**Round robot vacuum cleaner for the low-price range**

**Who needs it and why**
- Households with hard floors and short rugs, who want dust and crumbs gone every day without pushing a vacuum.
- Sold in discount stores. Price decides the sale, so this is a cheap product.

**What it must do**
- Sweep and vacuum alone, along walls and into corners, in a track at least 280 mm wide.
- Suction at the fan: 2,000 Pa.
- Carry 0.15 kg of dust, in at least 0.5 litre.
- Drive at 0.2 m/s or more at rated battery voltage.
- Run 1.1 hours per charge, on an 11.1 V battery. Rated power 30 W. Recharge within 6 hours.
- Cross 15 mm door sills.
- Stop at stairs, and notice a touch from ahead or from either side.

**Limits**
- Body within a 360 mm circle, bristles aside.
- Passes under furniture 90 mm off the floor.
- No more than 2.5 kg, empty.
- Household dust, hair and grit. People will lean a hand on it.
- IEC 60335-2-2.

**Must work with**
- Our dock: two contacts 84 mm apart, about 60 mm behind the robot's nose, 15 V and 0.5 A, with an infrared beacon.
- Our charger, with a 3.5 x 1.35 mm barrel plug.
- Our mop tank, which hangs on a 9 mm headed stud under the rear, on the centre line.

**Care**
- Emptying, filter change and brush change without tools.
- Battery change with a screwdriver.

**Making**
- 100,000 a year.
- We mould plastics and assemble small appliances.
- Every moving core in a mould needs a reason. Assembly is by hand.

---

**What the floor asks**

- Full, the robot weighs about 2.15 kg, or 21 N. At worst each drive wheel carries 10.5 N.
- A 64 mm wheel at a square 15 mm sill has a lever of √(32² − 17²) = 27 mm. That asks 10.5 × 0.027 = 0.28 N m per wheel.
- 30 W for 1.1 h is 33 Wh.

**Balancing the robot on two wheels**

1. **Order from the nose: caster, battery, inlet, bin.** The drive axle lies 5 mm behind the centre, so the robot turns almost on the spot. The mass centre must stay ahead of the axle, or the caster lifts. I estimate it 10 to 15 mm ahead. The 150 g battery sits 68 mm ahead of the axle; the same distance behind, it would move the mass centre back by 0.15 × 136 / 2.0 = 10 mm and use up most or all of that margin.

**Getting dirt into the bin**

2. **Plain inlet and two side brushes, no roller.** A roller would fit a 360 mm body, but it adds a motor, a gearbox and bearings, and winds up hair. The inlet is 81 mm wide in front and 60 behind. A slit TPE blade ends 1.2 mm above the floor. The price is weaker cleaning of deep pile.
3. **Brushes at x = ±82 with 76 mm reach.** They sweep 2 × (82 + 76) = 316 mm. Three stages give 30.8:1, so each turns at 150 rpm with 0.04 N m.
4. **Blower inside the bin.** In the chassis it would need a second air joint on the clean side, and space that the battery and main board take. Behind the filter there is 70 mm of depth. The bought 18 W blower is wound to give 2,200 Pa at 25,000 rpm and 11.1 V; a 12 V winding would leave 1,880 on this battery. Its driver holds that speed up to 12.6 V, so a full battery draws no more than 18 / 11.1 = 1.6 A. The price is two spring contacts, and a bin that can't be rinsed with the blower in it.
5. **A rear drawer with a hinged door.** The bin slides out on its lid's edges, and its front wall swings open for emptying. A PET flap holds the dust in when the blower stops.

**Climbing and staying in touch with the floor**

6. **Wheels on swinging arms.** The underside is 11 mm up, so a 15 mm sill can lift the belly and leave rigid wheels hanging. The arms drop the wheels 18 mm.
7. **63:1 in four spur stages.** Three stages of 32:12 and one of 30:9 turn the motor's 2.5 mN m at 4,850 rpm into 0.11 N m at 77 rpm, at 70% efficiency. The 0.43 A limit allows 7.1 mN m, hence 0.31 N m against the 0.28 needed. The first three stages alone would give about 0.1 N m.
8. **Coarser teeth last.** At 0.31 N m the wheel gear's teeth carry 0.31 / 0.012 = 26 N. That stage has module 0.8 instead of 0.6, and a glass-filled nylon pinion.
9. **Shaft supports.** The axle runs in an 8 mm long bronze bush and, at its tip, in the acetal lid. The wheel's 10.5 N acts 6 mm inboard of the bush's middle and 24 mm from the tip's bearing, which puts about 14 N on the bush, or 0.35 MPa.
10. **A soft arm spring.** Stretched 35 mm at 0.185 N/mm, it pulls 6.5 N on a 24 mm lever: 0.16 N m, about 0.2 with the coil's initial tension. Rated thrust adds 3.4 N × 36 mm = 0.12. The robot's weight holds the arm up with about 0.37, so the body rides level. At peak thrust the arm can push down.

**Feeling furniture**

11. **The whole shell is the bumper.** A separate front half-ring needs as many large mouldings and leaves a moving joint on top, where grit collects. The ABS shell floats on an inner deck by four bosses in diamond slots, with 3 mm of stroke. The front two turn a side blow into backward travel. Two springs preload it with 2 × 7 mm × 0.2 N/mm = 2.8 N.
12. **A load on the lid bypasses the bumper switches.** Deck posts stand on the chassis, and ribs on the wheel hoods take the deck's load to the arms' stops and bearings.

**Power, sensing and leads**

13. **Three 18650 cells, 11.1 V and 3.0 Ah.** That is 33.3 Wh, in a bay behind a two-screw door. Cells of 2.6 Ah would hold 28.9 Wh, about 4 short of the need.
14. **Sensors.** Three infrared floor sensors look down near the rim, and three more look through windows in the shell. A switch under each hood reports a dropped wheel.
15. **Plugs keyed by pole count.** Motors, sensors and charging can't be swapped harmfully on the main board, with one exception. Lead length keeps the two-pole brush plugs apart, but the blower's has 100 mm to spare and reaches their headers. It needs another series, such as XH, which isn't in the model yet. Clips under the deck keep leads off levers and gears.

**Making at 100,000 a year**

- Chassis, deck, shell, bin and arms: moulded ABS, mostly 2.4 mm walls on the large pieces and 1.5 mm on small ones, with 0.6° draft on most walls.
- Only shell and filter wall need slides: three for the shell's windows, two for the filter wall's catches.
- Gearbox lids: acetal, because shafts run in them.
- Gears: acetal and nylon, gated at the hub to keep the teeth round. Motor pinions: sintered bronze.
- Axles and brush posts: cold-headed steel, ground where they run.
- Charging pads and contacts: stamped and nickel plated.
- Gaskets: die-cut foam, squeezed by about 30%.
- Bought: motors, blower, battery, filter and mesh, bristle tufts, encoder magnets, switches, socket, plugs, bronze bushes, pins, caster clip, washers and screws.

**Assembly**

1. Build wheel modules, brush drives, bin and top as separate units.
2. Fit pads, floor sensors, socket, inlet lip, ramp and duct to the chassis.
3. Clip in the caster and screw down the brush drives.
4. Lay in the wheel modules, screw on the hoods, then hook the arm springs through the hoods' slots.
5. Fit the main board and plug in the leads.
6. Slide in the bin, lower the top, and drive six screws from below.
7. Plug in the battery, close its door and press on the brushes.

For service, the bin, filter and side brushes come off by hand.

**Check against the brief**

- 360 mm circle: met, 322 mm over the buffer.
- 90 mm height: met, below 80 mm even with the key rocked.
- 2.5 kg: met on the estimate of 2.0 kg.
- 280 mm track: met, 316 mm. A strip of about 3 mm beside a wall stays unswept, and about 32 mm at the point of a corner. Tufts of 80 mm reach would close the strip; how much of a corner may stay is a question for the buyer.
- 2,000 Pa: met at 11.1 V, where the blower is rated 2,200. One rated 2,200 at 12 V would miss, as pressure goes with speed squared: 2,200 × (11.1 / 12)² = 1,880. To be tested on a low battery, where 2,200 × (9 / 11.1)² leaves about 1,450 at 9 V: a miss, unless the blower is wound to hold its speed down to 9 V.
- 0.5 litre and 0.15 kg: the bin holds about 0.59 litre to the brim. How much of that fills before the filter chokes is to be tested.
- 0.2 m/s: met, 0.23 at 11.1 V. It falls to about 0.18 at 9 V.
- 11.1 V: met.
- 30 W: to be tested. The sum is about 28 W, with the small motors taken as half efficient.
- 1.1 h: to be tested. The pack holds 3.0 × 11.1 = 33.3 Wh, which lasts 33.3 / 30 = 1.11 h at 30 W and 1.19 h at the estimated 28 W; 2.6 Ah cells would last 0.96 h at 30 W. The 1.11 h is barely enough, so the run is to be timed down to 9 V.
- 6 h recharge: 3.0 / 0.55 = 5.5 h plus the final taper; to be tested. The controller must sleep meanwhile: awake, it can take 0.1 A, and 3.0 / 0.45 = 6.7 h.
- 15 mm sill: missed at a square edge. Torque suffices by about 10% if the gears pass 70%, still to be measured, but the lugs must hook the edge (a smooth tyre would need a friction of 27 / 17 = 1.6), the robot may rear, which is to be tested, and a square edge meets the caster's roller at about axle height even when the bevel has lifted the nose. A push there gives no lift, so it stops. The fork needs a sloping skid ahead of the roller; its height has to be worked out and tried on sills, also just after backing up, when the roller still leads, and on rugs, where it may drag. The model below doesn't have this skid yet, and can't be released without it.
- Stairs: to be tested.
- Touch: to be tested. A side blow moves a switch plunger by an estimated 0.58 mm, and the switch may need 0.5. If tolerances eat the difference, a switch with less travel is needed.
- Hand on the lid: to be tested.
- Dust, hair and grit: to be tested, as the wheel and brush bearings have no seals.
- Dock contacts, charger plug and mop stud: met. The pads are 83.6 mm apart, 22 mm wide and 58.5 mm behind the nose; the socket takes 3.5 x 1.35 mm, and the stud's head is 9 mm. With the bin full, a tank of about 0.10 to 0.18 kg hanging there would lift the caster, so its filled weight must be known first. Finding the dock by its beacon is to be tested.
- Care without tools, battery by screwdriver: met.
- IEC 60335-2-2: to be tested.
- Low price: not costed. Parts, moulds and labour have to be priced before release.

One more weak spot: if gear pins lean apart to the end of their play, the step gears' contact ratio falls close to 1. It has to be worked out with the moulding tolerances, and the lids' holes tightened if it drops below.

design.py (build123d, millimetres) builds the pieces and their assembly, and ends with product, the parts list, where each made piece names the folder of its shop programs. Its other words: bodies: what moves as one, the first standing still; joins: how the copies of a body hold; joints: a tree, each at 0 in the pose drawn; stops: copies that meet at the end of a range; couples: gears, screws, belts and cables; followers: pushed along until they touch; rolls: how it runs on the floor; springs: their two ends; cables: drawn only; order: each copy with the way it comes from, and how far; show: about six seconds of the product at work; along: threaded on before the wire is fixed; bends: pressed aside as the other moves; limbs: a latch, tab or flap that bends as part of its piece; yearly: how many are made in a year; spec: the ratings, loads, sizes and flows of such a product; drives: what moves each axis; tools: tool points with their payload. Part 1 of 4:

FILE: design.py
"""Round robot vacuum, 320 x 80 mm. It drives toward -y; +x is its left."""

import math

from build123d import *


# ---------------------------------------------------------------- mouldings and fasteners
WALL = 2.4
THIN = 1.5  # wall of the small mouldings
DRAFT = 0.6
PLAY = 0.2  # between moulded pieces that move
ST29, ST29_PILOT, ST29_CLEAR, ST29_BOSS = 2.9, 2.3, 3.2, 6  # ISO 7049 ST2.9 in ABS
ST22, ST22_PILOT, ST22_CLEAR, ST22_BOSS = 2.2, 1.75, 2.5, 4.6  # ISO 7049 ST2.2 in ABS
WASHER_D, WASHER_T = 9, 0.8  # ISO 7093 M3
SIDES = {"left": 1, "right": -1}

# ---------------------------------------------------------------- shell
SHELL_R, SHELL_TOP_R = 158, 157.1
SHELL_Z, LIP_Z, BRIM_Z, CROWN_Z = 31, 77, 76.3, 78.4
LIP_R, LIP_FOOT_R, STEP_FOOT_R, CROWN_R = 154.8, 152, 133.5, 126.5
CEILING = CROWN_Z - WALL
WINDOW_ANGLES, WINDOW_Z = (0, 53.5, -53.5), 51
WINDOW_L, WINDOW_H, WINDOW_BORDER = 69.6, 18.6, 1.8
WINDOW_SEAT, WINDOW_LEDGE, WINDOW_SLOPE = 1.4, 2, 38
BUFFER_ARC, BUFFER_Z, BUFFER_H, BUFFER_T = 201, 32.5, 7.5, 3
BEAD_T, BEAD_H = 2, 5.5
KEY_Y, KEY_L, KEY_W, KEY_TOP = -88, 61, 19, 79.2
BEZEL_L, BEZEL_W, BEZEL_TOP = 65, 23, 78.9
LAMP_X, LAMP_D = 13, 2.2
KEY_SWITCH_X, KEY_SWITCH_H, KEY_TRAVEL, KEY_GAP = 22, 4.3, 0.25, 0.15
KEY_BOARD_TOP, KEY_BOARD_L, KEY_BOARD_W, KEY_SCREW_X = 69.5, 86, 28, 38.5
KEY_PIN_D = 2.4
KEY_PIN_Z = KEY_BOARD_TOP + KEY_PIN_D / 2 + 0.05
BUMP, SWIVEL_Y, SWIVEL_D = 3, 134, 6  # the shell's stroke, and the pin about which it swings
SLIDERS, SLIDER_WASHER_D = [(76, -74), (104, 55)], 12  # bosses on which the shell floats
SWING = round(math.degrees(BUMP / 2 / (SWIVEL_Y - SLIDERS[0][1] + SLIDERS[0][0])), 2)  # each way, at half the stroke
TROUGH_X, TROUGH_Y, TROUGH_L, TROUGH_Z, BUMP_SPRING_D = 62, -54, 22, 69.2, 6.5
SWITCH_AT, SWITCH_TURN = (78, -100), 50  # each bump switch faces the way that its shoulder gives
SWITCH_PITCH, SWITCH_HINGE, SWITCH_REACH = 6.5, (-5.4, 5.3), 7.9  # at rest the shell's blade all but touches the lever
SWITCH_L, SWITCH_H = 12.8, 5.8
SOCKET_ANGLE, SOCKET_R, SOCKET_Z = -102.6, 154, 37

# ---------------------------------------------------------------- chassis and deck
UNDER, FLAT_R, BEVEL, CHASSIS_R, RIM_Z = 11, 129, 23.3, 156, 30.5
FLOOR = UNDER + WALL
POSTS, POST_HOLE, POST_TOP = [(57, -122.5), (134.5, 11.5), (94.5, 71)], 7, 36
POST_SEAT = POST_TOP - 2  # where the posts of deck and bin lid land
GATE_MARKS = [(89.5, 44.5)]
DECK_Z, DECK_R, DECK_SHIFT, SKIRT_Z, LINTEL_Z = 71, 152.5, 1.5, 32, 64.5
GUSSET_ANGLES = (14, 33, 77, 90, 116)
BAY_X, BAY_Y, BAY_FLARE, BAY_TOP, EAR_R, EAR_Y = 78, 1.5, 0.131, 67.8, 12, 99
BULKHEAD_T, BULKHEAD_TOP = 2.6, 62
DOOR_X, DOOR_FRONT, DOOR_REAR, DOOR_SCREW_X, DOOR_SEAT = 49.3, -84, -42.4, 44.4, 15.4
BATTERY_Y = (DOOR_FRONT + DOOR_REAR) / 2
CELL_D, PACK_L, BATTERY_ROOF = 18.6, 68, 49.4  # three sleeved 18650 cells
BATTERY_PLUG = (28.5, -49.2)  # under the main board, reached through the bay's roof
PAD_AT, PAD_W, PAD_R, PAD_T, PAD_Z, PAD_H = (41.8, -102.5), 22, 4, 0.4, 10.4, 3
PAD_ROOF, PAD_TAB_W, PAD_TAB_L = 1.8, 4, 2  # two tabs are bent over the roof
INLET_FRONT, INLET_REAR, INLET_WIDE, INLET_NARROW = -35.5, -13, 40.5, 30
LIP_SLIT_Y, LIP_SLIT_W = -21.5, 1
LIP_LOW, LIP_FLANGE, LIP_SQUEEZE = 1.2, 1.2, 0.2  # the rubber blade skims the floor
PORT_X, PORT_LOW, PORT_HIGH = 27.5, 34, 55  # air passage into the bin
DUCT_Z, DUCT_SCREW, DUCT_SCREW_Z = FLOOR + LIP_FLANGE - LIP_SQUEEZE + THIN, (46, -19), 22
CLIFF_ANGLES, CLIFF_R, CLIFF_Z, CLIFF_W, CLIFF_FROM = (0, 54.5, -54.5), 146.3, 21.3, 32, 141
LENS_L, LENS_W = 17, 7.5
CLIFF_EYE, CLIFF_SCREW, CLIFF_BOARD_Z = 4.2, 14.5, 31.3
GROOVE_Y, GROOVE_FROM, GROOVE_TO, GROOVE_BORDER_R = -59.3, 127, 143, 4.8
EYE_R, EYE_POST, EYE_BOARD_TOP = 137.5, 11, 55.5  # boards behind the windows
BOARD_X, BOARD_FRONT, BOARD_REAR, BOARD_Z, BOARD_T, SMALL_BOARD_T = 48, -126, -42, 56, 1.6, 1.2
BOARD_SCREWS = [(14, -113), (21, -57)]
# The pole count keys the plugs: 2 for blower and brushes, 3 for switches and charging, 4 and 5 for sensors and keys, 6 for the wheels
# Side-entry headers on the main board: x and y of the mouth, how far it is turned from facing ahead, type
HEADERS = {"blower": (18, BOARD_REAR, 180, "PH2"), "keys": (-20, BOARD_REAR, 180, "PH5"), "socket": (-35, BOARD_REAR, 180, "PH3"),
           "front eye": (26, BOARD_FRONT, 0, "PH5"), "front floor": (-24, BOARD_FRONT, 0, "PH4")}
HEADERS |= {f"{name} pad": (side * 38, BOARD_FRONT, 0, "PH3") for name, side in SIDES.items()}
HEADERS |= {f"{name} {what}": (side * BOARD_X, y, 180 - side * 90, kind) for name, side in SIDES.items()
            for what, y, kind in (("drop", -48, "PH3"), ("wheel", -60, "PH6"), ("brush", -71, "PH2"), ("bump", -80, "PH3"), ("floor", -91, "PH4"), ("eye", -105, "PH5"))}
SERIES = {"PH": (2, 4.8), "XH": (2.5, 5.75)}  # JST PH and XH: pitch and thickness
SIDE_ENTRY, TOP_ENTRY = 7.6, {"PH": 6, "XH": 7}  # their depth from the mouth
PLUG_OUT = 2.4

# ---------------------------------------------------------------- gears
MODULE, SHIFT, BACKLASH = 0.6, 0.3, 0.1
PINION_TEETH, STEP_TEETH, BRUSH_TEETH = 12, 32, 52
LAST_MODULE, LAST_TEETH, WHEEL_TEETH, LAST_ADDENDUM, ROOT_R = 0.8, 9, 30, 0.9, 0.25  # the wheel's last stage has coarse stub teeth with round roots
STEP_FACE, STEP_L, STAGE, PINION_L = 2.6, 5.6, 2.9, 4
LAST_STEP_L, WHEEL_FACE, BRUSH_FACE = 6.05, 3.15, 2.6
PINION_BORE = 1.98  # reamed, and pressed on the motor's 2 mm shaft
PIN_D, PIN_L, PIN_SEAT, PIN_BOSS = 2, 12, 1.97, 5  # ISO 2338 2 x 12
PIN_FIT, PIN_SLOT_L, PIN_CLEAR = 2.05, 2.3, 2.25  # in a lid: the locating hole and the slot's width, the slot's length, any other hole
END_FLOAT = 0.15
STEP_CENTRES = MODULE * (PINION_TEETH + STEP_TEETH) / 2
GEAR_ROOM = 12.4  # outer radius of a case round a step gear

# ---------------------------------------------------------------- wheels
TYRE_X, TYRE_D, TYRE_W, LUGS, LUG_H, LUG_W, TREAD_RIB = 102, 64, 16, 24, 2.5, 4, 3
RIM_D, RIM_KEYS, HUB_WALL = 53, 6, 1.8
PIVOT_Y, PIVOT_Z, ARM_L = -43, 36, 48
ARM_X, ARM_W, ARM_NOSE_R, ARM_TAIL_R = 111, 14, 14.6, 15
OPENING_IN, OPENING_MID, OPENING_OUT, OPENING_FRONT, OPENING_STEP, OPENING_REAR = 91.3, 111.3, 128.7, -34.5, 22, 35
OPENING_R = 2.5  # its rear corners, which the tyre's lugs pass as the arm drops
WELL_IN, WELL_OUT, WELL_FRONT, WELL_REAR, HOOD_TOP = 90.8, 129.2, -60, 39, 67.5
HOOD_SCREWS, HOOD_SCREW_Z = [(110, -64.3), (104, 43.3)], PIVOT_Z + 1
JOURNAL_D, TRUNNION_D = 27.8, 7  # the arm's two bearings
DROP_SWITCH_AT, DROP_FINGER, DROP_FINGER_D = (100, -26.8), (-2, 27), 3  # under the hood, and the finger on the arm that works it
STOP_BAR = (-34.8, 15)  # y and z of the edge that ends the arm's drop
SPRING_X, SPRING_Z, SPRING_D, SPRING_POST_Y = 117, 60, 6, 28.5
AXLE_D, AXLE_HEX, AXLE_BUSH = 4.95, 7, (5, 9, 8)
AXLE_KNURL_D, AXLE_TIP_D = 4.5, 4  # the knurl passes the bush with its crests
AXLE_BUSH_FROM, AXLE_FROM, AXLE_TO = -7, -15.2, 16.5  # along the axle from the arm's inner face
WHEEL_MOTOR_D, WHEEL_MOTOR_L, WHEEL_MOTOR_HOLES, MOTOR_BOSS = 24.4, 30.8, 8.5, 6.4  # can size 370
MOTOR_TAGS, MOTOR_THREAD, ENCODER_GAP = 9, 4, 1

# ---------------------------------------------------------------- side brushes
BRUSH_AT, RECESS_R, RECESS_Z, RECESS_STEP_R, RECESS_HOLE = (82, -87), 27, 16.5, 15.5, 12
TUFT_REACH, TUFT_ROOT, TUFT_D, BRUSH_ARM, BRUSH_HUB_D = 76, 12.5, 3.2, 27, 24
TUFT_Z, TUFT_DROOP, BRUSH_HUB_Z = 6.5, 16, 6.4  # the tufts leave their arms at this height and slope
BRUSH_POSE = {"left": 28, "right": 51}
POST_SQUARE, POST_Z, POST_SHOULDER = 5, 8.5, 13.5
POST_D, POST_TIP, POST_BUSH, SPIGOT_Z = 3.95, 31.3, (4, 8, 4), 17
CASE_Z, CASE_TOP, CASE_R, BRUSH_GEAR_Z, BRUSH_PIN_Z = 19, 31.8, 18.4, 22.4, 20.2
BRUSH_MOTOR_D, BRUSH_MOTOR_L, BRUSH_MOTOR_HOLES, BRUSH_MOTOR_WAY = 32, 19.5, 7.5, 85  # can size 500
POST_KNURL_D, POST_TIP_D = 3.5, 3  # the knurl passes the bush with its crests
BRUSH_TRAIN_WAY, FIRST_GEAR_R = 245, 21.4  # the first pinion stands 1 clear of the brush gear
POST_BUSH_Z = BRUSH_GEAR_Z - END_FLOAT - POST_BUSH[2]
BRUSH_EARS, BRUSH_LID_SCREWS = [(-4, 23.5), (15, -19)], [(18.3, 6.7), (-21.2, -24.8)]  # from the post

# ---------------------------------------------------------------- caster
CASTER_Y, CASTER_MOUTH_R, CASTER_WELL_R, CASTER_ROOF = -108, 26, 23.6, 31
TRAIL, ROLLER_D, ROLLER_W, ROLLER_PIN_D, ROLLER_PIN_L = 11, 20, 20, 4, 26
FORK_R, FORK_LOW, FORK_RIM, FORK_RIB_X = 22, 9.5, 27, 6
STEM_D, STEM_FOOT, STEM_COLLAR, STEM_GROOVE, STEM_TOP = 4, 23, 29.5, 41.2, 44
CLIP_D, CLIP_GROOVE = 3.2, 0.65  # DIN 6799 3.2

# ---------------------------------------------------------------- bin
BIN_GAP, BIN_FRONT, BIN_R, BIN_TOP, WING_X = 0.6, 2.5, 157.5, 68, 120.5
BIN_POSTS, BIN_POST_HOLE, BIN_GATE_MARK = [(69, 11.5), (25.3, 141.6)], 6.6, (0, 79)
GRIP_X, GRIP_Y, GRIP_Z, MOP_STUD, MOP_STUD_Z = 30.5, 137, 24, (0, 141.5), 17.5
HATCH_X, STRIP_REAR, NAIL_GAP, TAIL_X, TAIL_Y = 62.2, 20, 1.6, 111.5, 104
HATCH_T, STRIP_T, HINGE_Y, HINGE_Z, HINGE_D, HINGE_L = 2.2, 2, 6, 64.3, 3, 2.3
JAMB_X, JAMB_Y, JAMB_T, SILL_Z, LINTEL_FOOT = 57, 8.4, 2, 14.6, 62.3  # the frame that the door seals on
CATCH_X, CATCH_Y, CATCH_H = 8, 17.2, 0.9  # the barb on the door's foot
LID_X, LID_WIDE_X, LID_STEP_Y = 90, 96, 78  # the lid's edges are the bin's runners
RAIL_KNEE, RAIL_SLOPE, SHOE_YS = 35, 0.1, (86, 92)  # the bay's walls fall toward its mouth and lift the bin in
WIRE_FORK_YS, WIRE_OFF, WIRE_X, WIRE_Z = (30, 58), 2.7, 80.5, 65.2  # the blower's leads lie along the bin's walls
FILTER_WALL_Y, FILTER_L, FILTER_H, FILTER_T, FILTER_FRAME, LEDGE, LEDGE_W, PLENUM = 83, 100, 40, 9, 4, 2, 4.6, 4.1
MESH_T, SCREEN_T = 0.2, 1.2
POCKET_DEPTH = PLENUM + FILTER_T + 1
RIDGE_DEPTH, RIDGE_H, RIDGE_W = 8, 0.8, 6  # the screen clicks over two ridges
BLOWER_Y, BLOWER_Z, BLOWER_EYE, VOLUTE_W = 87.4, 40.5, 30, 20
BLOWER_SCREW, BLOWER_SEAT = (21, 117), 34
RIB_GAP_X = 20  # the floor's rib stops short of the volute, so that the blower touches only rubber and foam
BUSH_H, BUSH_D, BUSH_GROOVE, BUSH_SQUEEZE = 6, 11.4, 8.4, 0.4  # squeezed at each end
VENT_XS, VENT_Z, VENT_W = range(40, 80, 6), 47, 2.9
LATCH_X, LATCH_Y, LATCH_T, LATCH_LOW, LATCH_SHELF, LATCH_STROKE, HOOK_X = 12, 150, 4.2, 47, 54, 3, 7
LATCH_SPRING_Z, LATCH_SPRING_L, LATCH_SPRING_D = 44, 22, 5
MANDREL_D, MANDREL_TOP = 2.8, LATCH_SPRING_Z + LATCH_SPRING_L - LATCH_STROKE - 1  # keeps the slender spring from buckling
CONTACT_X, CONTACT_W, CONTACT_T, CONTACT_L, CONTACT_PEG_Y = 70.5, 8, 0.5, 17, 5.5
LEAF_W, LEAF_T, LEAF_Z, LEAF_SCREW_Y, LEAF_TAIL = 6, 0.25, 65, -9, 7
LEAF_BENDS, LEAF_R, LEAF_LEG, LEAF_TIP = (65, 55), 1, 9, 2
FLAP_T, FLAP_LAP, FLAP_ROOT = 0.1, 3.5, 57
# Gaskets of soft PU foam (5 kPa at 30%) at their free thickness; each is squeezed by 28 to 33%
DOOR_GASKET_T, DOOR_GASKET_W, GASKET_RECESS = 4, 7, 1.4
DOOR_SEAL_T, DOOR_SEAL_W, DOOR_SEAL_SQUEEZE = 4, 3.9, 1.1
FILTER_GASKET_T, FILTER_GASKET_W, BLOWER_GASKET_T, BLOWER_GASKET_D = 3, 3, 3, 42

ALONG_X = Plane.YZ.location  # a sketch in y and z, drawn along x
ALONG_Y = Plane((0, 0, 0), x_dir=(-1, 0, 0), z_dir=(0, 1, 0)).location  # a sketch in -x and z, drawn along y
FLIP = Rot(180, 0, 0)


# ---------------------------------------------------------------- plane geometry
def polar(r, angle, centre=(0, 0)):
    return centre[0] + r * math.cos(math.radians(angle)), centre[1] + r * math.sin(math.radians(angle))


def heading(a, b):
    return math.degrees(math.atan2(b[1] - a[1], b[0] - a[0]))


def corner(a, ra, b, rb):
    """The point ra from a and rb from b, to the right of the line from a to b."""
    d = math.dist(a, b)
    return polar(ra, heading(a, b) - math.degrees(math.acos((ra**2 + d**2 - rb**2) / (2 * ra * d))), a)


def paired(points):
    return [(side * x, y) for x, y in points for side in SIDES.values()]


def lean(height):
    return height * math.tan(math.radians(DRAFT))


def radial(angle, r):
    """A place on the rim, angle degrees to the left of straight ahead; its -y points outward."""
    return Rot(0, 0, angle) * Pos(0, -r)


def wall_r(z):
    return SHELL_R - (SHELL_R - SHELL_TOP_R) * (z - SHELL_Z) / (LIP_Z - SHELL_Z)


def bevel_z(r):
    return UNDER + (r - FLAT_R) * math.tan(math.radians(BEVEL))


def bay_x(y):
    return BAY_X + BAY_FLARE * (y - BAY_Y)


def rail_z(y):
    return BAY_TOP - RAIL_SLOPE * (y - RAIL_KNEE)


def tuft_z(r):
    """The height of a tuft's axis where no floor bends it."""
    return TUFT_Z - (r - BRUSH_ARM) * math.tan(math.radians(TUFT_DROOP))


def meshed(centres, stages):
    """How far each gear of a train is turned, from the motor's pinion on, so that the teeth mesh."""
    turns = [0]
    for a, b, (driver, count) in zip(centres, centres[1:], stages):
        way = heading(a, b)
        turns.append(way + 180 + 180 / count + (way - turns[-1]) * driver / count)
    return turns


# The wheel's train, in y and z from the arm's pivot.
ARM_SLOPE = -math.degrees(math.asin((PIVOT_Z - TYRE_D / 2) / ARM_L))
AXLE = polar(ARM_L, ARM_SLOPE)
ARM_GEARS = [polar(STEP_CENTRES, ARM_SLOPE + 30)]
ARM_GEARS.append(polar(STEP_CENTRES, ARM_SLOPE + 8, ARM_GEARS[0]))
ARM_GEARS.append(corner(ARM_GEARS[1], STEP_CENTRES, AXLE, LAST_MODULE * (LAST_TEETH + WHEEL_TEETH) / 2))
ARM_STAGES = [(PINION_TEETH, STEP_TEETH)] * 3 + [(LAST_TEETH, WHEEL_TEETH)]
ARM_TURNS = meshed([(0, 0), *ARM_GEARS, AXLE], ARM_STAGES)
ARM_LEVELS = [THIN + 0.5 + k * STAGE for k in range(4)]
ARM_PINS = [0.3, 2, 4]  # where each pin starts
HORN = (-2, SPRING_Z - PIVOT_Z)
ARM_SCREWS = [HORN, polar(ARM_TAIL_R + 1.2, -90, AXLE), polar(ARM_TAIL_R + 1.2, 55, AXLE)]
WHEEL_MOTOR_TURN = heading((0, 0), ARM_GEARS[0]) + 90
BAR = (STOP_BAR[0] - PIVOT_Y, STOP_BAR[1] - PIVOT_Z)
BELLY = ARM_SLOPE - math.degrees(math.acos((ARM_NOSE_R - ARM_TAIL_R) / ARM_L))
ARM_DROP = round(math.degrees(math.acos(ARM_NOSE_R / math.hypot(*BAR))) + BELLY - heading((0, 0), BAR), 1)
ARM_SPRING_Y = PIVOT_Y + HORN[0] + ST22_BOSS / 2 + 0.1
ARM_SPRING_L = SPRING_POST_Y - ARM_SPRING_Y

# The left brush's train, in x and y from its post.
BRUSH_CENTRES = MODULE * (PINION_TEETH + BRUSH_TEETH) / 2
BRUSH_GEARS = [polar(BRUSH_CENTRES, BRUSH_TRAIN_WAY)]
BRUSH_GEARS.insert(0, corner((0, 0), FIRST_GEAR_R, BRUSH_GEARS[0], STEP_CENTRES))
BRUSH_MOTOR = polar(STEP_CENTRES, BRUSH_MOTOR_WAY, BRUSH_GEARS[0])
BRUSH_STAGES = [(PINION_TEETH, STEP_TEETH)] * 2 + [(PINION_TEETH, BRUSH_TEETH)]
BRUSH_TURNS = meshed([BRUSH_MOTOR, *BRUSH_GEARS, (0, 0)], BRUSH_STAGES)
BRUSH_LEVELS = [CASE_TOP - 0.6 - k * STAGE for k in range(2)]  # top of each step gear


# ---------------------------------------------------------------- sketches
def outline(points):
    """A closed outline; a third number rounds that corner."""
    with BuildSketch() as sketch:
        Polygon(*[p[:2] for p in points], align=None)
        for x, y, *radius in points:
            if radius and radius[0]:
                fillet(sketch.vertices().sort_by_distance((x, y, 0))[0], radius[0])
    return sketch.sketch


def symmetric(half):
    return outline([*half, *[(-x, *rest) for x, *rest in reversed(half)]])


def rect(x0, x1, y0, y1, r=0):
    return outline([(x0, y0, r), (x1, y0, r), (x1, y1, r), (x0, y1, r)])


def oval(length, width, at=(0, 0), angle=0):
    with BuildSketch() as sketch:
        with Locations(at):
            SlotOverall(length, width, rotation=angle)
    return sketch.sketch


def hexagon(flats):
    with BuildSketch() as sketch:
        RegularPolygon(flats / 2, 6, major_radius=False)
    return sketch.sketch


def wrapped(circles):
    """The outline of a band round circles (centre, radius), given anticlockwise."""
    ways = [heading(a, b) - math.degrees(math.acos((ra - rb) / math.dist(a, b))) for (a, ra), (b, rb) in zip(circles, circles[1:] + circles[:1])]
    with BuildSketch() as sketch:
        with BuildLine():
            for k, (centre, r) in enumerate(circles):
                ahead, r_ahead = circles[(k + 1) % len(circles)]
                CenterArc(centre, r, ways[k - 1], (ways[k] - ways[k - 1]) % 360)
                Line(polar(r, ways[k], centre), polar(r_ahead, ways[k], ahead))
        make_face()
    return sketch.sketch


def toothed(teeth, shift, module=MODULE, addendum=1, root_r=0):
    """Involute teeth, 20 degrees, the first one on the x axis."""
    pressure = math.radians(20)
    pitch = module * teeth / 2
    base, root, tip = pitch * math.cos(pressure), pitch - module * (addendum + 0.25 - shift), pitch + module * (addendum + shift)
    thickness = module * (math.pi / 2 + 2 * shift * math.tan(pressure)) - BACKLASH / 2

    def half(r):
        roll = math.acos(min(base / r, 1))
        return math.degrees(thickness / (2 * pitch) + math.tan(pressure) - pressure - math.tan(roll) + roll)

    start = max(base, root)
    flank = (start, 0.6 * start + 0.4 * tip, tip)
    pitch_angle = 360 / teeth
    edges = []
    for middle in (k * pitch_angle for k in range(teeth)):
        for way in (-1, 1):
            edges.append(Edge.make_three_point_arc(*[polar(r, middle + way * half(r)) for r in flank]))
            if root < start:
                edges.append(Edge.make_line(*[polar(r, middle + way * half(r)) for r in (root, start)]))
        edges.append(Edge.make_three_point_arc(*[polar(tip, middle + way * half(tip)) for way in (-1, 0, 1)]))
        edges.append(Edge.make_three_point_arc(*[polar(root, middle + angle) for angle in (half(root), pitch_angle / 2, pitch_angle - half(root))]))
    with BuildSketch() as sketch:
        make_face(edges)
        if root_r:
            fillet([v for v in sketch.vertices() if math.hypot(v.X, v.Y) < root + 0.01], root_r)
    return sketch.sketch


def coarse_toothed(teeth, shift):
    return toothed(teeth, shift, LAST_MODULE, LAST_ADDENDUM, ROOT_R)


def bent_strip(start, way, thickness, radius, legs, bends):
    """Section of a bent strip: straight legs with bends to the right between them. The path is its outer face."""
    outer, inner, at = [], [], start
    for leg, bend in zip(legs, [*bends, 0]):
        end = polar(leg, way, at)
        outer.append([at, end])
        inner.append([polar(thickness, way - 90, p) for p in (at, end)])
        if bend:
            centre = polar(radius + thickness, way - 90, end)
            outer.append([polar(radius + thickness, way + 90 - bend * f, centre) for f in (0, 0.5, 1)])
            inner.append([polar(radius, way + 90 - bend * f, centre) for f in (0, 0.5, 1)])
            at, way = outer[-1][-1], way - bend
    with BuildSketch() as sketch:
        with BuildLine():
            for run in [*outer, *inner, [outer[0][0], inner[0][0]], [outer[-1][-1], inner[-1][-1]]]:
                (Line if len(run) == 2 else ThreePointArc)(*run)
        make_face()
    return sketch.sketch


# ---------------------------------------------------------------- features
def drafted(sketch, z0, z1, draft=DRAFT):
    """The sketch laid at z0 and extruded to z1, narrowing by the draft."""
    solid = Solid.extrude(sketch.face(), (0, 0, abs(z1 - z0)))
    if draft:
        solid = solid.draft(solid.faces().sort_by(Axis.Z)[1:-1], Plane.XY, draft)
    return Pos(0, 0, z0) * (solid if z1 > z0 else solid.mirror(Plane.XY))


def straight(sketch, z0, z1):
    return drafted(sketch, z0, z1, 0)


def turned(profile, at=(0, 0)):
    """A profile of radii and heights, revolved about an upright axis."""
    return Pos(*at) * Solid.revolve(Plane.XZ * outline(profile).face(), 360, Axis.Z)


def boss(d, z0, z1, at=(0, 0), draft=DRAFT):
    """Round, d across at its free end z1, and wider toward its root z0."""
    return turned([(0, z0), (d / 2 + abs(z1 - z0) * math.tan(math.radians(draft)), z0), (d / 2, z1), (0, z1)], at)


def rod(d, z0, z1, at=(0, 0)):
    return boss(d, z0, z1, at, 0)


def bore(d, mouth, bottom, at=(0, 0), lead=0.3):
    """A straight hole with a lead-in chamfer at its mouth."""
    way = math.copysign(1, bottom - mouth)
    return turned([(0, mouth), (d / 2 + lead, mouth), (d / 2, mouth + way * lead), (d / 2, bottom), (0, bottom)], at)


def lid_pin_holes(centres, mouths, bottoms, lead=0.3):
    """A lid is located on its last gear pin and clocked on its first, in a slot that points at the last; a pin between them has room all round."""
    first, *between, last = zip(mouths, bottoms, centres)
    mouth, bottom, at = first
    way = heading(at, centres[-1])
    lead_in = drafted(oval(PIN_SLOT_L + 2 * lead, PIN_FIT + 2 * lead, at, way), mouth, mouth + lead, 45)
    slot = lead_in.fuse(straight(oval(PIN_SLOT_L, PIN_FIT, at, way), mouth + lead, bottom))
    return [slot, *[bore(PIN_CLEAR, *hole, lead) for hole in between], bore(PIN_FIT, *last, lead)]


def pilot(d, mouth, bottom, at=(0, 0)):
    """The drafted hole for a thread-forming screw."""
    way = math.copysign(1, bottom - mouth)
    top = d / 2 + lean(4)
    return turned([(0, mouth), (top + 0.3, mouth), (top, mouth + way * 0.3), (top - lean(abs(bottom - mouth)), bottom), (0, bottom)], at)


def bush_seat(d, mouth, bottom, at=(0, 0)):
    """Drafted down to a short straight land that grips the bush."""
    way = math.copysign(1, bottom - mouth)
    land = bottom - way * 1.2
    top = d / 2 - 0.025 + lean(abs(land - mouth))
    return turned([(0, mouth), (top + 0.3, mouth), (top, mouth + way * 0.3), (d / 2 - 0.025, land), (d / 2 - 0.025, bottom), (0, bottom)], at)


def shank(d, z0, z1):
    """Profile of a pin from its shoulder to its chamfered tip."""
    return [(d / 2, z0), (d / 2, z1 - 0.4), (d / 2 - 0.4, z1), (0, z1)]


def stepped_shank(sizes, levels):
    """Profile of a journal, a thinner seat for a knurl and a thinner tip, each with a lead-in."""
    profile = [(sizes[0] / 2, levels[0])]
    for d, thinner, z in zip(sizes, sizes[1:], levels[1:]):
        profile += [(d / 2, z - (d - thinner) / 2), (thinner / 2, z)]
    return profile + shank(sizes[-1], *levels[-2:])[1:]


def both(*solids):
    return [*solids, *[solid.mirror(Plane.YZ) for solid in solids]]


def cut(solids):
    add(solids, mode=Mode.SUBTRACT)


def within(solids, envelope):
    return [piece for solid in solids for piece in (solid & envelope).solids()]


def saddle(d, x0, x1):
    """A round seat on the wheel arm's pivot."""
    return ALONG_X * rod(d, x0, x1, (PIVOT_Y, PIVOT_Z))


def gate_mark(d, z, at):
    """A shallow round dimple in the face at z, with a pip in its middle."""
    return turned([(0.7, z - 1), (d / 2, z - 1), (d / 2, z + 0.4), (0.7, z + 0.4)], at)


def screw_tower(at, hole):
    """A deep screw hole from below with a socket on top for a post: its outside, and its hollows."""
    seat = POST_SEAT - WALL
    socket = turned([(0, POST_SEAT), (ST29_BOSS / 2 + 0.3, POST_SEAT), (ST29_BOSS / 2 + 0.3, POST_TOP - 0.5), (ST29_BOSS / 2 + 0.7, POST_TOP), (0, POST_TOP)], at)
    return boss(hole + 3, UNDER, POST_TOP, at), [boss(hole - 2 * lean(seat - UNDER), UNDER - 1, seat, at), rod(ST29_CLEAR, seat, POST_SEAT, at), socket]


# ---------------------------------------------------------------- outer bodies
def dish(r, top, inset=0, taper=0.4):
    """The underside: flat, bevel and rim, or what lies inset within it."""
    foot = r - taper - inset
    slant = math.radians(BEVEL)
    knee = (foot, bevel_z(foot) + inset / math.cos(slant), 3.5 - inset)
    return turned([(0, UNDER + inset), (FLAT_R - inset * math.tan(slant / 2), UNDER + inset), knee, (r - inset, top), (0, top)])


def drum(grow):
    """The shell's side wall as a solid cone, grown or shrunk."""
    return turned([(0, SHELL_Z - 5), (wall_r(SHELL_Z - 5) + grow, SHELL_Z - 5), (wall_r(LIP_Z) + grow, LIP_Z), (0, LIP_Z)])


def shell_skin():
    return turned([(0, SHELL_Z), (SHELL_R, SHELL_Z), (SHELL_TOP_R, LIP_Z, 1.2), (LIP_R, LIP_Z, 3), (LIP_FOOT_R, BRIM_Z, 3),
                   (STEP_FOOT_R, BRIM_Z, 3), (CROWN_R, CROWN_Z, 3), (0, CROWN_Z)])


def bead(inset):
    """Behind the buffer the shell's foot flares out; inset gives the hollow under it."""
    foot, high = SHELL_R + BEAD_T - inset, SHELL_Z + BEAD_H - inset
    section = outline([(SHELL_R - 1 - inset, SHELL_Z), (foot, SHELL_Z), (foot - 0.1, high - 1.2, 1), (SHELL_R - 1 - inset, high + 0.5)])
    return Solid.revolve(Rot(0, 0, BUFFER_ARC / 2 - 89.9 + inset) * (Plane.XZ * section).face(), 359.8 - BUFFER_ARC - 2 * inset, Axis.Z)


def bay_plan(grow):
    """The bin's bay from above: it flares rearward and rounds the chassis's two ears."""
    flare = math.degrees(math.atan(BAY_FLARE))
    centre = polar(EAR_R, -flare, (bay_x(EAR_Y), EAR_Y))
    arc = [polar(EAR_R - grow, angle, centre) for angle in (180 - flare, 115, 58)]
    nose = (bay_x(BAY_Y - grow) + grow / math.cos(math.radians(flare)), BAY_Y - grow)
    far = polar(30, 58 - 90, arc[-1])
    with BuildSketch() as plan:
        with BuildLine():
            Polyline((0, nose[1]), nose, arc[0])
            ThreePointArc(*arc)
            Polyline(arc[-1], far, (far[0], SHELL_R + 10), (0, SHELL_R + 10))
            mirror(about=Plane.YZ)
        make_face()
    return plan.sketch


def inlet_plan(grow):
    return symmetric([(INLET_WIDE + 1.6 * grow, INLET_FRONT - grow, 1), (INLET_NARROW + 0.6 * grow, INLET_REAR + grow, 5 + grow)])


def airway_plan(grow, rear):
    """The duct from above: as wide as the inlet in front, as the port behind."""
    return symmetric([(INLET_WIDE - 3.2 + 1.6 * grow, INLET_FRONT + THIN - grow), (PORT_X + 0.5 + grow, INLET_REAR - 2.3), (PORT_X + 0.5 + grow, rear)])


def door_plan(grow):
    with BuildSketch() as plan:
        add(rect(-DOOR_X - grow, DOOR_X + grow, DOOR_FRONT - grow, DOOR_REAR + grow, 9 + grow))
        add(rect(-9.5 - grow, 9.5 + grow, DOOR_FRONT - 4, BATTERY_Y))
    return plan.sketch


def caster_well(grow=0):
    """The round well, with its chamfered mouth."""
    return turned([(0, UNDER - 1), (CASTER_MOUTH_R + 1 + grow, UNDER - 1), (CASTER_WELL_R + grow, UNDER + CASTER_MOUTH_R - CASTER_WELL_R + 0.4 * grow),
                   (CASTER_WELL_R - 0.3 + grow, CASTER_ROOF + grow), (0, CASTER_ROOF + grow)], (0, CASTER_Y))


def lens_plan(grow):
    with BuildSketch() as plan:
        add(oval(LENS_L + 2 * grow, LENS_W + 2 * grow))
        add(rect(-4.3 - grow, 4.3 + grow, -5.4 - grow, 0))
    return plan.sketch


def well_plan(grow):
    return rect(WELL_IN - grow, WELL_OUT + grow, WELL_FRONT - grow, WELL_REAR + grow, 2 + grow)


def bevel_groove(r, sink):
    """A round-ended bar that lies along the bevel, ahead of the left wheel."""
    ends = [Vector(x, GROOVE_Y, bevel_z(math.hypot(x, GROOVE_Y)) + sink - r) for x in (GROOVE_FROM, GROOVE_TO)]
    length = (ends[1] - ends[0]).length
    return Plane(ends[0], x_dir=(0, 0, -1), z_dir=ends[1] - ends[0]).location * turned([(0, -r), (r, -r, r - 0.3), (r, length + 8), (0, length + 8)])

# ---------------------------------------------------------------- chassis
def make_chassis():
    inside = dish(CHASSIS_R, DECK_Z, 1, 0.1)
    hollow = dish(CHASSIS_R, DECK_Z, WALL, 0.1)
    towers = [screw_tower(at, POST_HOLE) for at in paired(POSTS)]
    cliffs = [radial(angle, CLIFF_R) for angle in CLIFF_ANGLES]
    brush_ears = paired([(BRUSH_AT[0] + x, BRUSH_AT[1] + y) for x, y in BRUSH_EARS])
    door_screws = paired([(DOOR_SCREW_X, BATTERY_Y)])
    battery_x, battery_w = PACK_L / 2 + 4, CELL_D + 0.7
    with BuildPart() as chassis:
        add(dish(CHASSIS_R, RIM_Z))
        cut(dish(CHASSIS_R, RIM_Z + 1, WALL))

        # Bin bay: bulkhead and side walls, whose top edges carry the bin
        with BuildPart(mode=Mode.PRIVATE) as bay:
            add(within([drafted(bay_plan(BULKHEAD_T), UNDER, BAY_TOP)], inside))
            cut(straight(rect(-SHELL_R, SHELL_R, EAR_Y - 3, SHELL_R), RIM_Z, DECK_Z).fuse(
                ALONG_X * straight(outline([(EAR_Y - 2, RIM_Z), (EAR_Y - 2, DECK_Z), (EAR_Y - 5, DECK_Z), (EAR_Y - 3, RIM_Z)]), -SHELL_R, SHELL_R)))
            cut(ALONG_X * straight(outline([(RAIL_KNEE, BAY_TOP), (EAR_Y, rail_z(EAR_Y)), (EAR_Y, DECK_Z), (RAIL_KNEE, DECK_Z)]), -SHELL_R, SHELL_R))
            cut(drafted(rect(-BAY_X + 0.5, BAY_X - 0.5, -5, 5), DECK_Z, BULKHEAD_TOP))
            cut(drafted(rect(-PORT_X - 0.4, PORT_X + 0.4, -5, 5), DECK_Z, PORT_LOW))
            cut(both(drafted(rect(CONTACT_X - 4.5, CONTACT_X + 4.5, -5, 5), DECK_Z, BIN_TOP - CONTACT_L - 1)))
        add(bay.part)
        cut(drafted(bay_plan(lean(DECK_Z - UNDER)), DECK_Z, UNDER - 1))

        # Wheel wells, with the lower halves of the arms' bearings
        add(both(*within([drafted(well_plan(WALL), UNDER, PIVOT_Z)], inside)))
        cut(both(*within([drafted(well_plan(0), PIVOT_Z, UNDER)], hollow)))
        cut(both(saddle(JOURNAL_D + PLAY, WELL_IN - 3, WELL_IN + 1), saddle(TRUNNION_D + PLAY, WELL_OUT - 1, WELL_OUT + 3)))
        cut(both(straight(outline([(OPENING_IN, OPENING_FRONT), (OPENING_OUT, OPENING_FRONT), (OPENING_OUT, OPENING_STEP), (OPENING_MID, OPENING_STEP),
                                   (OPENING_MID, OPENING_REAR, OPENING_R), (OPENING_IN, OPENING_REAR, OPENING_R)]), UNDER - 1, FLOOR + 4)))
        add(both(straight(rect(ARM_X, ARM_X + 10, STOP_BAR[0] - 2.5, STOP_BAR[0]), FLOOR - 1, STOP_BAR[1]),
                 drafted(rect(SPRING_X - 1.6, SPRING_X + 1.6, SPRING_POST_Y - lean(SPRING_Z - FLOOR + 1), WELL_REAR - 1.6), FLOOR - 1, HOOD_TOP - 2),
                 drafted(rect(SPRING_X - 1.1, SPRING_X + 1.1, WELL_REAR - 3, WELL_REAR + 1), FLOOR - 1, PIVOT_Z - 1)))
        cut(both(drafted(rect(SPRING_X - 4, SPRING_X + 4, SPRING_POST_Y + 3.4, WELL_REAR + 3), DECK_Z, SPRING_Z - 2)))  # seat of the spring's hook

        # Roofs over what is sunk into the underside
        roofs = [tower for tower, _ in towers]
        roofs += [drafted(rect(-DOOR_X - WALL, DOOR_X + WALL, DOOR_FRONT - WALL, DOOR_REAR + WALL, 11), UNDER, DOOR_SEAT + WALL)]
        roofs += [drafted(rect(-battery_x - WALL, battery_x + WALL, BATTERY_Y - battery_w - 1.8, BATTERY_Y + battery_w + 1.8, 4), UNDER, BATTERY_ROOF + 1.8)]
        roofs += [caster_well(WALL)]
        roofs += [turned([(0, UNDER), (RECESS_R + 2.6, UNDER), (RECESS_R - 0.5, CASE_Z, 6), (0, CASE_Z)], at) for at in paired([BRUSH_AT])]
        roofs += [Pos(*at) * drafted(rect(-13, 13, -13, 13, PAD_R + WALL), UNDER, PAD_Z + PAD_H + PAD_ROOF) for at in paired([PAD_AT])]
        roofs += [place * drafted(rect(-CLIFF_W / 2 - WALL, CLIFF_W / 2 + WALL, -15, CLIFF_R - CLIFF_FROM + WALL, 7), UNDER, CLIFF_Z + WALL) for place in cliffs]
        roofs += both(bevel_groove(6.5, 3))
        # Webs fill the wedges between bosses and walls
        roofs += both(*[drafted(rect(x - 3, x + 3, *sorted((y, y - math.copysign(3, y)))), UNDER, PIVOT_Z - 0.5) for x, y in HOOD_SCREWS],
                      drafted(rect(POSTS[2][0] - 6, POSTS[2][0], POSTS[2][1] - 4, POSTS[2][1] + 4), UNDER, POST_SEAT - 1))
        roofs += both(*[radial(angle, CHASSIS_R) * drafted(rect(-0.8, 0.8, -1, 14), UNDER + 4, RIM_Z - 3) for angle in GUSSET_ANGLES])
        add(within(roofs, inside))

        # Screw bosses: place, outside, pilot, foot of the pilot, top
        bosses = [(at, ST29_BOSS, ST29_PILOT, FLOOR + 2, HOOD_SCREW_Z) for at in paired(HOOD_SCREWS)]
        bosses += [(at, ST29_BOSS, ST29_PILOT, FLOOR - 0.4, DUCT_SCREW_Z) for at in paired([DUCT_SCREW])]
        bosses += [(at, ST29_BOSS, ST29_PILOT, CASE_Z + 1, CASE_TOP) for at in brush_ears]
        bosses += [(tuple((place * Pos(CLIFF_SCREW, 0)).position)[:2], ST22_BOSS, ST22_PILOT, CLIFF_Z + 1.1, CLIFF_BOARD_Z - 1.8) for place in cliffs]
        bosses += [(at, ST22_BOSS, ST22_PILOT, foot, BOARD_Z) for place, foot in zip(BOARD_SCREWS, (BOARD_Z - 11, BATTERY_ROOF + 1.2)) for at in paired([place])]
        add(within([boss(d, UNDER, top, at) for at, d, _, _, top in bosses], inside))
        add([boss(ST29_BOSS, DOOR_SEAT + 1, DOOR_SEAT + 10, at) for at in door_screws])
        add(radial(SOCKET_ANGLE, SOCKET_R) * drafted(rect(-9, 9, -lean(SOCKET_Z - 23), WALL + lean(SOCKET_Z - 23)), 23, SOCKET_Z + 7))

        # What is sunk into the underside
        cut([hole for _, holes in towers for hole in holes])
        cut(drafted(door_plan(0.1), UNDER - 1, DOOR_SEAT))
        cut(drafted(rect(-battery_x, battery_x, BATTERY_Y - battery_w, BATTERY_Y + battery_w, 2), DOOR_SEAT - 1, BATTERY_ROOF))
        cut([caster_well(), *[boss(2.4, CASTER_ROOF - 1, BOARD_Z - 12.5, at) for at in paired(BOARD_SCREWS[:1])]])
        cut([turned([(0, UNDER - 1), (RECESS_R + 0.6, UNDER - 1), (RECESS_R - 3.3, RECESS_Z, 5), (RECESS_STEP_R, RECESS_Z), (RECESS_STEP_R, RECESS_Z + 0.6),
                     (RECESS_HOLE / 2, RECESS_Z + 0.6), (RECESS_HOLE / 2, CASE_Z - 0.4), (RECESS_HOLE / 2 + 0.4, CASE_Z), (0, CASE_Z)], at) for at in paired([BRUSH_AT])])
        seat, tab = PAD_W / 2 + 0.1, PAD_TAB_W / 2 + PLAY
        cut([Pos(*at) * straight(rect(-seat, seat, -seat, seat, PAD_R), UNDER - 1, PAD_Z + PAD_H) for at in paired([PAD_AT])])
        cut([place * drafted(rect(-CLIFF_W / 2 - 0.3, CLIFF_W / 2 + 0.3, -20, CLIFF_R - CLIFF_FROM + 0.3, 5), UNDER, CLIFF_Z, 2) for place in cliffs])
        border = straight(rect(GROOVE_FROM - GROOVE_BORDER_R, SHELL_R + 10, GROOVE_Y - GROOVE_BORDER_R, GROOVE_Y + GROOVE_BORDER_R, GROOVE_BORDER_R - 0.1), UNDER, bevel_z(CHASSIS_R - 3))
        cut(both(border - Pos(0, 0, 0.3) * dish(CHASSIS_R, RIM_Z)))
        cut(both(bevel_groove(5, 1.4)))
        cut([gate_mark(5, UNDER, at) for at in paired(GATE_MARKS)] + [gate_mark(4.4, RECESS_Z + 0.6, at) for at in paired([(BRUSH_AT[0] - 10, BRUSH_AT[1])])])

        # The caster's bearing
        add([boss(8, CASTER_ROOF + 1, STEM_GROOVE - PLAY, (0, CASTER_Y)), boss(8, CASTER_ROOF + 1, STEM_COLLAR + 1, (0, CASTER_Y))])
        cut(bore(STEM_D + PLAY, STEM_COLLAR + 1, STEM_TOP, (0, CASTER_Y)))

        # Openings and pilot holes
        cut(straight(inlet_plan(0), UNDER - 1, FLOOR + 0.5))
        cut([place * straight(lens_plan(0.1), UNDER, CLIFF_Z + WALL + 1) for place in cliffs])
        cut([Pos(*at) * straight(rect(-4.5, 4.5, -3, 3, 1), UNDER, DOOR_SEAT + 1) for at in paired([PAD_AT])])  # a pad's lead goes through with its plug on
        cut([Pos(*at) * slot for at in paired([PAD_AT]) for slot in both(straight(rect(seat - 1.1, seat, -tab, tab), UNDER, DOOR_SEAT + 1))])
        cut(Pos(*BATTERY_PLUG) * straight(rect(-8.3, 8.3, -3.7, 3.7, 1), BATTERY_ROOF - 1, BATTERY_ROOF + 3))
        cut(radial(SOCKET_ANGLE, SOCKET_R) * ALONG_Y * straight(outline([(-3.7, SOCKET_Z - 4, 2.4), (3.7, SOCKET_Z - 4, 2.4), (3.9, SOCKET_Z + 9), (-3.9, SOCKET_Z + 9)]), -1, 3))
        cut([pilot(d, top, foot, at) for at, _, d, foot, top in bosses] + [pilot(ST29_PILOT, DOOR_SEAT, DOOR_SEAT + 8.6, at) for at in door_screws])
    return chassis.part


def make_battery_door():
    screws = paired([(DOOR_SCREW_X, BATTERY_Y)])
    with BuildPart() as door:
        add(drafted(door_plan(-PLAY), UNDER, DOOR_SEAT))
        cut(drafted(rect(-DOOR_X + 1.6, DOOR_X - 1.6, DOOR_FRONT + 1.6, DOOR_REAR - 1.6, 7.4), DOOR_SEAT, FLOOR))
        add([boss(8.6, FLOOR - 1, DOOR_SEAT, at) for at in screws])
        add(both(straight(rect(PACK_L / 2 + 0.4, PACK_L / 2 + 1.6, BATTERY_Y - 14, BATTERY_Y + 14), FLOOR - 1, DOOR_SEAT)))  # keep the pack in place
        cut([rod(6.2, UNDER, UNDER + 2.6, at) for at in screws] + [rod(ST29_CLEAR, UNDER, DOOR_SEAT, at) for at in screws])
        cut(caster_well())
    return door.part


BATTERY_PAD, BATTERY_PAD_T = (-25, 25, -6, 6, 2), 2


def make_battery_pad():
    with BuildPart() as pad:
        extrude(rect(*BATTERY_PAD), amount=BATTERY_PAD_T)
    return pad.part


def pad_body(inset):
    half = PAD_W / 2 - inset
    with BuildPart() as body:
        add(straight(rect(-half, half, -half, half, PAD_R - inset), inset, PAD_H))
        fillet(body.edges().group_by(Axis.Z)[0], 1.3 - inset)
    return body.part


def make_charging_pad(bend=90):
    rise = PAD_ROOF - PAD_T
    legs, bends = ((rise, PAD_TAB_L), (bend,)) if bend else ((rise + 1.5 * PAD_T * math.pi / 2 + PAD_TAB_L,), ())
    with BuildPart() as pad:
        add(pad_body(0))
        cut(pad_body(PAD_T))
        add(both(ALONG_Y * straight(bent_strip((-PAD_W / 2, PAD_H), 90, PAD_T, PAD_T, legs, bends), -PAD_TAB_W / 2, PAD_TAB_W / 2)))
    return pad.part


RAMP_FOOT, RAMP_HEAD = INLET_REAR - 2.3, BAY_Y - BULKHEAD_T - 0.05
RAMP_Z = DUCT_Z - THIN


def make_inlet_lip():
    """A rubber blade behind and beside the inlet; dirt passes under its front, and the slits let it fold on a sill."""
    top = FLOOR + LIP_FLANGE
    rake = outline([(INLET_FRONT - 1, UNDER), (INLET_FRONT + 3, UNDER), (LIP_SLIT_Y - 1, LIP_LOW), (INLET_FRONT - 1, LIP_LOW)])
    with BuildPart() as lip:
        add(drafted(inlet_plan(-0.15), FLOOR, LIP_LOW, 1.5))
        cut(ALONG_X * straight(rake, -50, 50))
        add(straight(airway_plan(3.5, RAMP_FOOT + 5.5), FLOOR, top))  # flange
        cut(drafted(inlet_plan(-1.35), LIP_LOW, top, 1.5))
        cut(straight(rect(-50, 50, LIP_SLIT_Y - LIP_SLIT_W / 2, LIP_SLIT_Y + LIP_SLIT_W / 2), LIP_LOW, UNDER - 2))
    return lip.part


def make_inlet_ramp():  # clamps the lip's flange and leads the dirt up to the bin
    screws = paired([DUCT_SCREW])
    with BuildPart() as ramp:
        add(straight(airway_plan(3.5, RAMP_HEAD), RAMP_Z, DUCT_Z))
        add(both(straight(wrapped([((PORT_X + 5, DUCT_SCREW[1]), 4.4), (DUCT_SCREW, 4.7)]), RAMP_Z, DUCT_Z)))
        cut([straight(rect(-PORT_X - 0.3, PORT_X + 0.3, RAMP_FOOT - 1, 0), RAMP_Z, DUCT_Z), *[rod(ST29_BOSS + 0.4, RAMP_Z, DUCT_Z, at) for at in screws]])
        cut(straight(symmetric([(INLET_WIDE - 3.2, INLET_FRONT + THIN), (PORT_X + 0.3, RAMP_FOOT)]), RAMP_Z, DUCT_Z))
        slope = outline([(RAMP_FOOT, RAMP_Z), (INLET_REAR - 0.15, RAMP_Z), (RAMP_HEAD, PORT_LOW - 3), (RAMP_HEAD, PORT_LOW)])
        add(ALONG_X * straight(slope, -PORT_X - 0.3, PORT_X + 0.3))
    return ramp.part


def duct_body(grow):
    """The duct's outside, or with no grow the air in it."""
    front, roof = INLET_FRONT + THIN - grow, PORT_HIGH + grow
    rear = RAMP_HEAD if grow else 3
    with BuildPart() as body:
        add(drafted(airway_plan(grow, 5), DUCT_Z, BULKHEAD_TOP))
        side = outline([(front - 1, DUCT_Z), (rear, DUCT_Z), (rear + lean(roof - DUCT_Z), roof), (front + 3, roof, 24 + grow)])
        add(ALONG_X * straight(side, -50, 50), mode=Mode.INTERSECT)
    return body.part.solid()


def make_duct():
    screws = paired([DUCT_SCREW])
    with BuildPart() as duct:
        add(duct_body(1.8))
        add([boss(ST29_BOSS + 3.4, DUCT_Z, DUCT_SCREW_Z + THIN, at) for at in screws])
        add(both(straight(rect(PORT_X + 2, DUCT_SCREW[0] - 3.5, DUCT_SCREW[1] - 3, DUCT_SCREW[1] + 3), DUCT_Z, DUCT_Z + WALL)))
        add(drafted(rect(-PORT_X - 0.1, PORT_X + 0.1, RAMP_HEAD, BAY_Y - lean(PORT_HIGH - UNDER)), PORT_HIGH, BULKHEAD_TOP))  # shuts the bulkhead's notch
        cut(duct_body(0) & straight(rect(-60, 60, -60, 10), DUCT_Z, PORT_HIGH))
        cut([boss(ST29_BOSS + 0.3, DUCT_Z, DUCT_SCREW_Z, at) for at in screws] + [rod(ST29_CLEAR, DUCT_Z, PORT_LOW, at) for at in screws])
    return duct.part


def make_floor_lens():
    top = CLIFF_Z + WALL
    with BuildPart() as lens:
        add(straight(lens_plan(0), CLIFF_Z - 0.5, top))
        chamfer(lens.edges().group_by(Axis.Z)[0], 0.4)
        add(straight(rect(-11, 11, -LENS_W / 2 - 0.5, LENS_W / 2 + 0.5, 1), top, top + 1.1))  # flange
        cut(both(straight(oval(6.4, 5, (CLIFF_EYE - 0.3, 0)), CLIFF_Z + 0.7, top + 2)))
    return lens.part


def make_floor_sensor_holder():  # keeps the emitter's light off the receiver
    foot = CLIFF_Z + WALL + 1.1
    with BuildPart() as holder:
        add(drafted(rect(-10.5, 10.5, -4.2, 4.2, 1), CLIFF_BOARD_Z, foot))
        add(straight(oval(12, 7, (CLIFF_SCREW - 2.5, 0)), CLIFF_BOARD_Z - 1.8, CLIFF_BOARD_Z))
        add(rod(1.8, CLIFF_BOARD_Z, CLIFF_BOARD_Z + THIN, (-9, 0)))
        cut(both(drafted(rect(0.8, 7.6, -2.8, 2.8, 1), CLIFF_BOARD_Z, foot)))
        cut(rod(ST22_CLEAR, foot, CLIFF_BOARD_Z, (CLIFF_SCREW, 0)))
    return holder.part


# ---------------------------------------------------------------- deck and shell
def switch_place(side):
    return Pos(side * SWITCH_AT[0], SWITCH_AT[1], DECK_Z) * Rot(0, 0, side * SWITCH_TURN) * FLIP


def switch_seat():
    """Two pegs and two barbs that hold a microswitch on z = 0."""
    x, z = SWITCH_L / 2 + 0.05, SWITCH_H + 0.05
    hook = outline([(x, -1), (x + 1.2, -1), (x + 1.05, z + 1.6), (x + 0.2, z + 1.6), (x - 0.45, z + 0.3), (x - 0.45, z), (x, z)])
    return both(turned([(0, 0), *shank(1.9, 0, 3)], (SWITCH_PITCH / 2, 0)), ALONG_Y * straight(hook, -1, 2))


def under_switch_hooks(*places):
    """Windows through which the mould reaches those barbs."""
    window = drafted(rect(SWITCH_L / 2 - 1.5, SWITCH_L / 2 + 0.15, -1.15, 2.15), -WALL - 1, SWITCH_H + 0.05)
    return [place * solid for place in places for solid in both(window)]


def slider_slot(at, play):
    """A diamond: its front corner centres the shell, and its flanks turn a blow from the side into stroke."""
    x, y = at
    r = ST29_BOSS / 2 + play
    reach = (BUMP / 2 + r * math.sqrt(2))
    return outline([(*polar(reach, way, (x, y + BUMP / 2)), r - 0.1) for way in (0, 90, 180, 270)])


def wire_clip(at, way, gap):
    """Two fingers under the deck that grip a lead; way is the lead's direction."""
    return [Pos(*at) * Rot(0, 0, way) * drafted(rect(-2, 2, y - 0.8, y + 0.8), DECK_Z, CLIP_FOOT) for y in (gap / 2 + 0.8, -gap / 2 - 0.8)]


CLIP_FOOT, CLIP_Z = 63.5, 66
EYE_CLIP, BUMP_CLIP, BLOWER_CLIP = (84, -87), (64, -84), (45, -29)


def make_deck():
    top, disc = DECK_Z + WALL, (0, DECK_SHIFT)
    posts = paired(POSTS)
    eyes = [radial(angle, EYE_R) for angle in WINDOW_ANGLES]
    leaves = paired([(CONTACT_X, LEAF_SCREW_Y)])
    trough = BUMP_SPRING_D / 2 + 0.4
    with BuildPart() as deck:
        add(turned([(0, top), (DECK_R - 0.6, top), (DECK_R, top - 0.6), (DECK_R, DECK_Z), (DECK_R - 0.4, SKIRT_Z), (DECK_R - 2, SKIRT_Z), (DECK_R - WALL, DECK_Z), (0, DECK_Z)], disc))
        # The skirt is open at the bin, the windows and the charging socket
        cut(drafted(rect(-WING_X - 2.5, WING_X + 2.5, 0, SHELL_R), SKIRT_Z - 1, DECK_Z))
        cut([place * drafted(rect(-WINDOW_L / 2, WINDOW_L / 2, -20, 0), SKIRT_Z - 1, LINTEL_Z) for place in eyes])
        cut(radial(SOCKET_ANGLE, SOCKET_R) * drafted(rect(-10.5, 10.5, -5, 10), SKIRT_Z - 1, SOCKET_Z + 9))
        # Posts
        add([turned([(0, POST_SEAT), (ST29_BOSS / 2 - 0.2, POST_SEAT), (ST29_BOSS / 2 + 0.15, POST_SEAT + 0.4), (ST29_BOSS / 2 + 0.55, top - 1), (0, top - 1)], at) for at in posts])
        cut([pilot(ST29_PILOT, POST_SEAT, POST_SEAT + 9, at) for at in posts] + [boss(3.4, top, POST_SEAT + 10.5, at) for at in posts])
        # Guides and end stop of the bin's lid, and stiffening ribs
        guide = LID_X + 1.5 * PLAY
        add(both(straight(outline([(guide, 0), (guide + 1.3, 0), (guide + 1.3, 56), (guide + 3.3, 64), (guide + 2, 64), (guide, 56)]), BIN_TOP + PLAY, DECK_Z)))
        add([straight(rect(x - 0.7, x + 0.7, 4, 130), BIN_TOP + WALL + PLAY, DECK_Z) for x in (-72, -30, 30, 72)])
        add(straight(rect(-60, 60, BIN_FRONT - 1.4, BIN_FRONT), BIN_TOP + PLAY, DECK_Z))
        add([straight(rect(-104, 104, y - 0.6, y + 0.6), BIN_TOP + PLAY, DECK_Z) for y in (-22, -61.2)])
        # Troughs of the bumper's springs; each spring waits preloaded against two shoulders until the shell's blade takes it up
        floor, shoulder = TROUGH_Z - BUMP_SPRING_D / 2 - 0.1, TROUGH_Y - 0.7
        add(both(drafted(rect(TROUGH_X - trough - THIN, TROUGH_X + trough + THIN, TROUGH_Y - 8, TROUGH_Y + TROUGH_L + WALL), DECK_Z, TROUGH_Z - trough - 1.2)))
        cut(both(drafted(rect(TROUGH_X - trough, TROUGH_X + trough, shoulder, TROUGH_Y + TROUGH_L + lean(top - TROUGH_Z)), top, floor),
                 drafted(rect(TROUGH_X - 2.3, TROUGH_X + 2.3, TROUGH_Y - 6.5, TROUGH_Y), top, floor)))
        # Clips that keep the leads off the levers and gears
        add(both(*wire_clip(EYE_CLIP, 17, 5), *wire_clip(BUMP_CLIP, 135, 1), *wire_clip(BLOWER_CLIP, 10, 1.3)))
        # Seats of sensor boards, bump switches and contact leaves
        add([place * boss(ST22_BOSS, DECK_Z, EYE_BOARD_TOP, (EYE_POST, 0)) for place in eyes] + [place * boss(3.6, DECK_Z, EYE_BOARD_TOP, (-EYE_POST, 0)) for place in eyes])
        add([place * rod(2, EYE_BOARD_TOP - 2, EYE_BOARD_TOP, (-EYE_POST, 0)) for place in eyes])
        cut([place * pilot(ST22_PILOT, EYE_BOARD_TOP, DECK_Z - 1, (EYE_POST, 0)) for place in eyes])
        add([switch_place(side) * solid for side in SIDES.values() for solid in switch_seat()])
        cut(under_switch_hooks(*map(switch_place, SIDES.values())))
        add([boss(ST22_BOSS + 0.6, DECK_Z, LEAF_Z, at) for at in leaves])
        add([drafted(rect(x + way * (LEAF_W / 2 + 0.8) - 0.7, x + way * (LEAF_W / 2 + 0.8) + 0.7, y + 3.6, y + 6.6), DECK_Z, LEAF_Z - 1) for x, y in leaves for way in (1, -1)])
        cut([pilot(ST22_PILOT, LEAF_Z, DECK_Z + 0.8, at) for at in leaves])
        # Openings: the shell's bosses, of which only the front pair bears, its swivel pin, key board, switch blades and the bin's latch
        cut([straight(slider_slot(at, play), DECK_Z - 1, top + 1) for place, play in zip(SLIDERS, (0.02, 0.5)) for at in paired([place])])
        cut(straight(oval(SWIVEL_D + BUMP + 2, SWIVEL_D + PLAY, (0, SWIVEL_Y + BUMP / 2), 90), DECK_Z - 1, top + 1))
        cut(straight(rect(-KEY_BOARD_L / 2 - 2, KEY_BOARD_L / 2 + 2, KEY_Y - KEY_BOARD_W / 2 - 1, KEY_Y + KEY_BOARD_W / 2 + BUMP + 1, 3), DECK_Z - 1, top + 1))
        cut([switch_place(side) * straight(rect(-0.7, 10.7, SWITCH_REACH - BUMP, SWITCH_REACH + 5.5, 1), -3, 1) for side in SIDES.values()])
        cut(straight(rect(-HOOK_X - 1, HOOK_X + 1, LATCH_Y - LATCH_T - 1, LATCH_Y + PLAY), DECK_Z - 1, top + 1))
    return deck.part
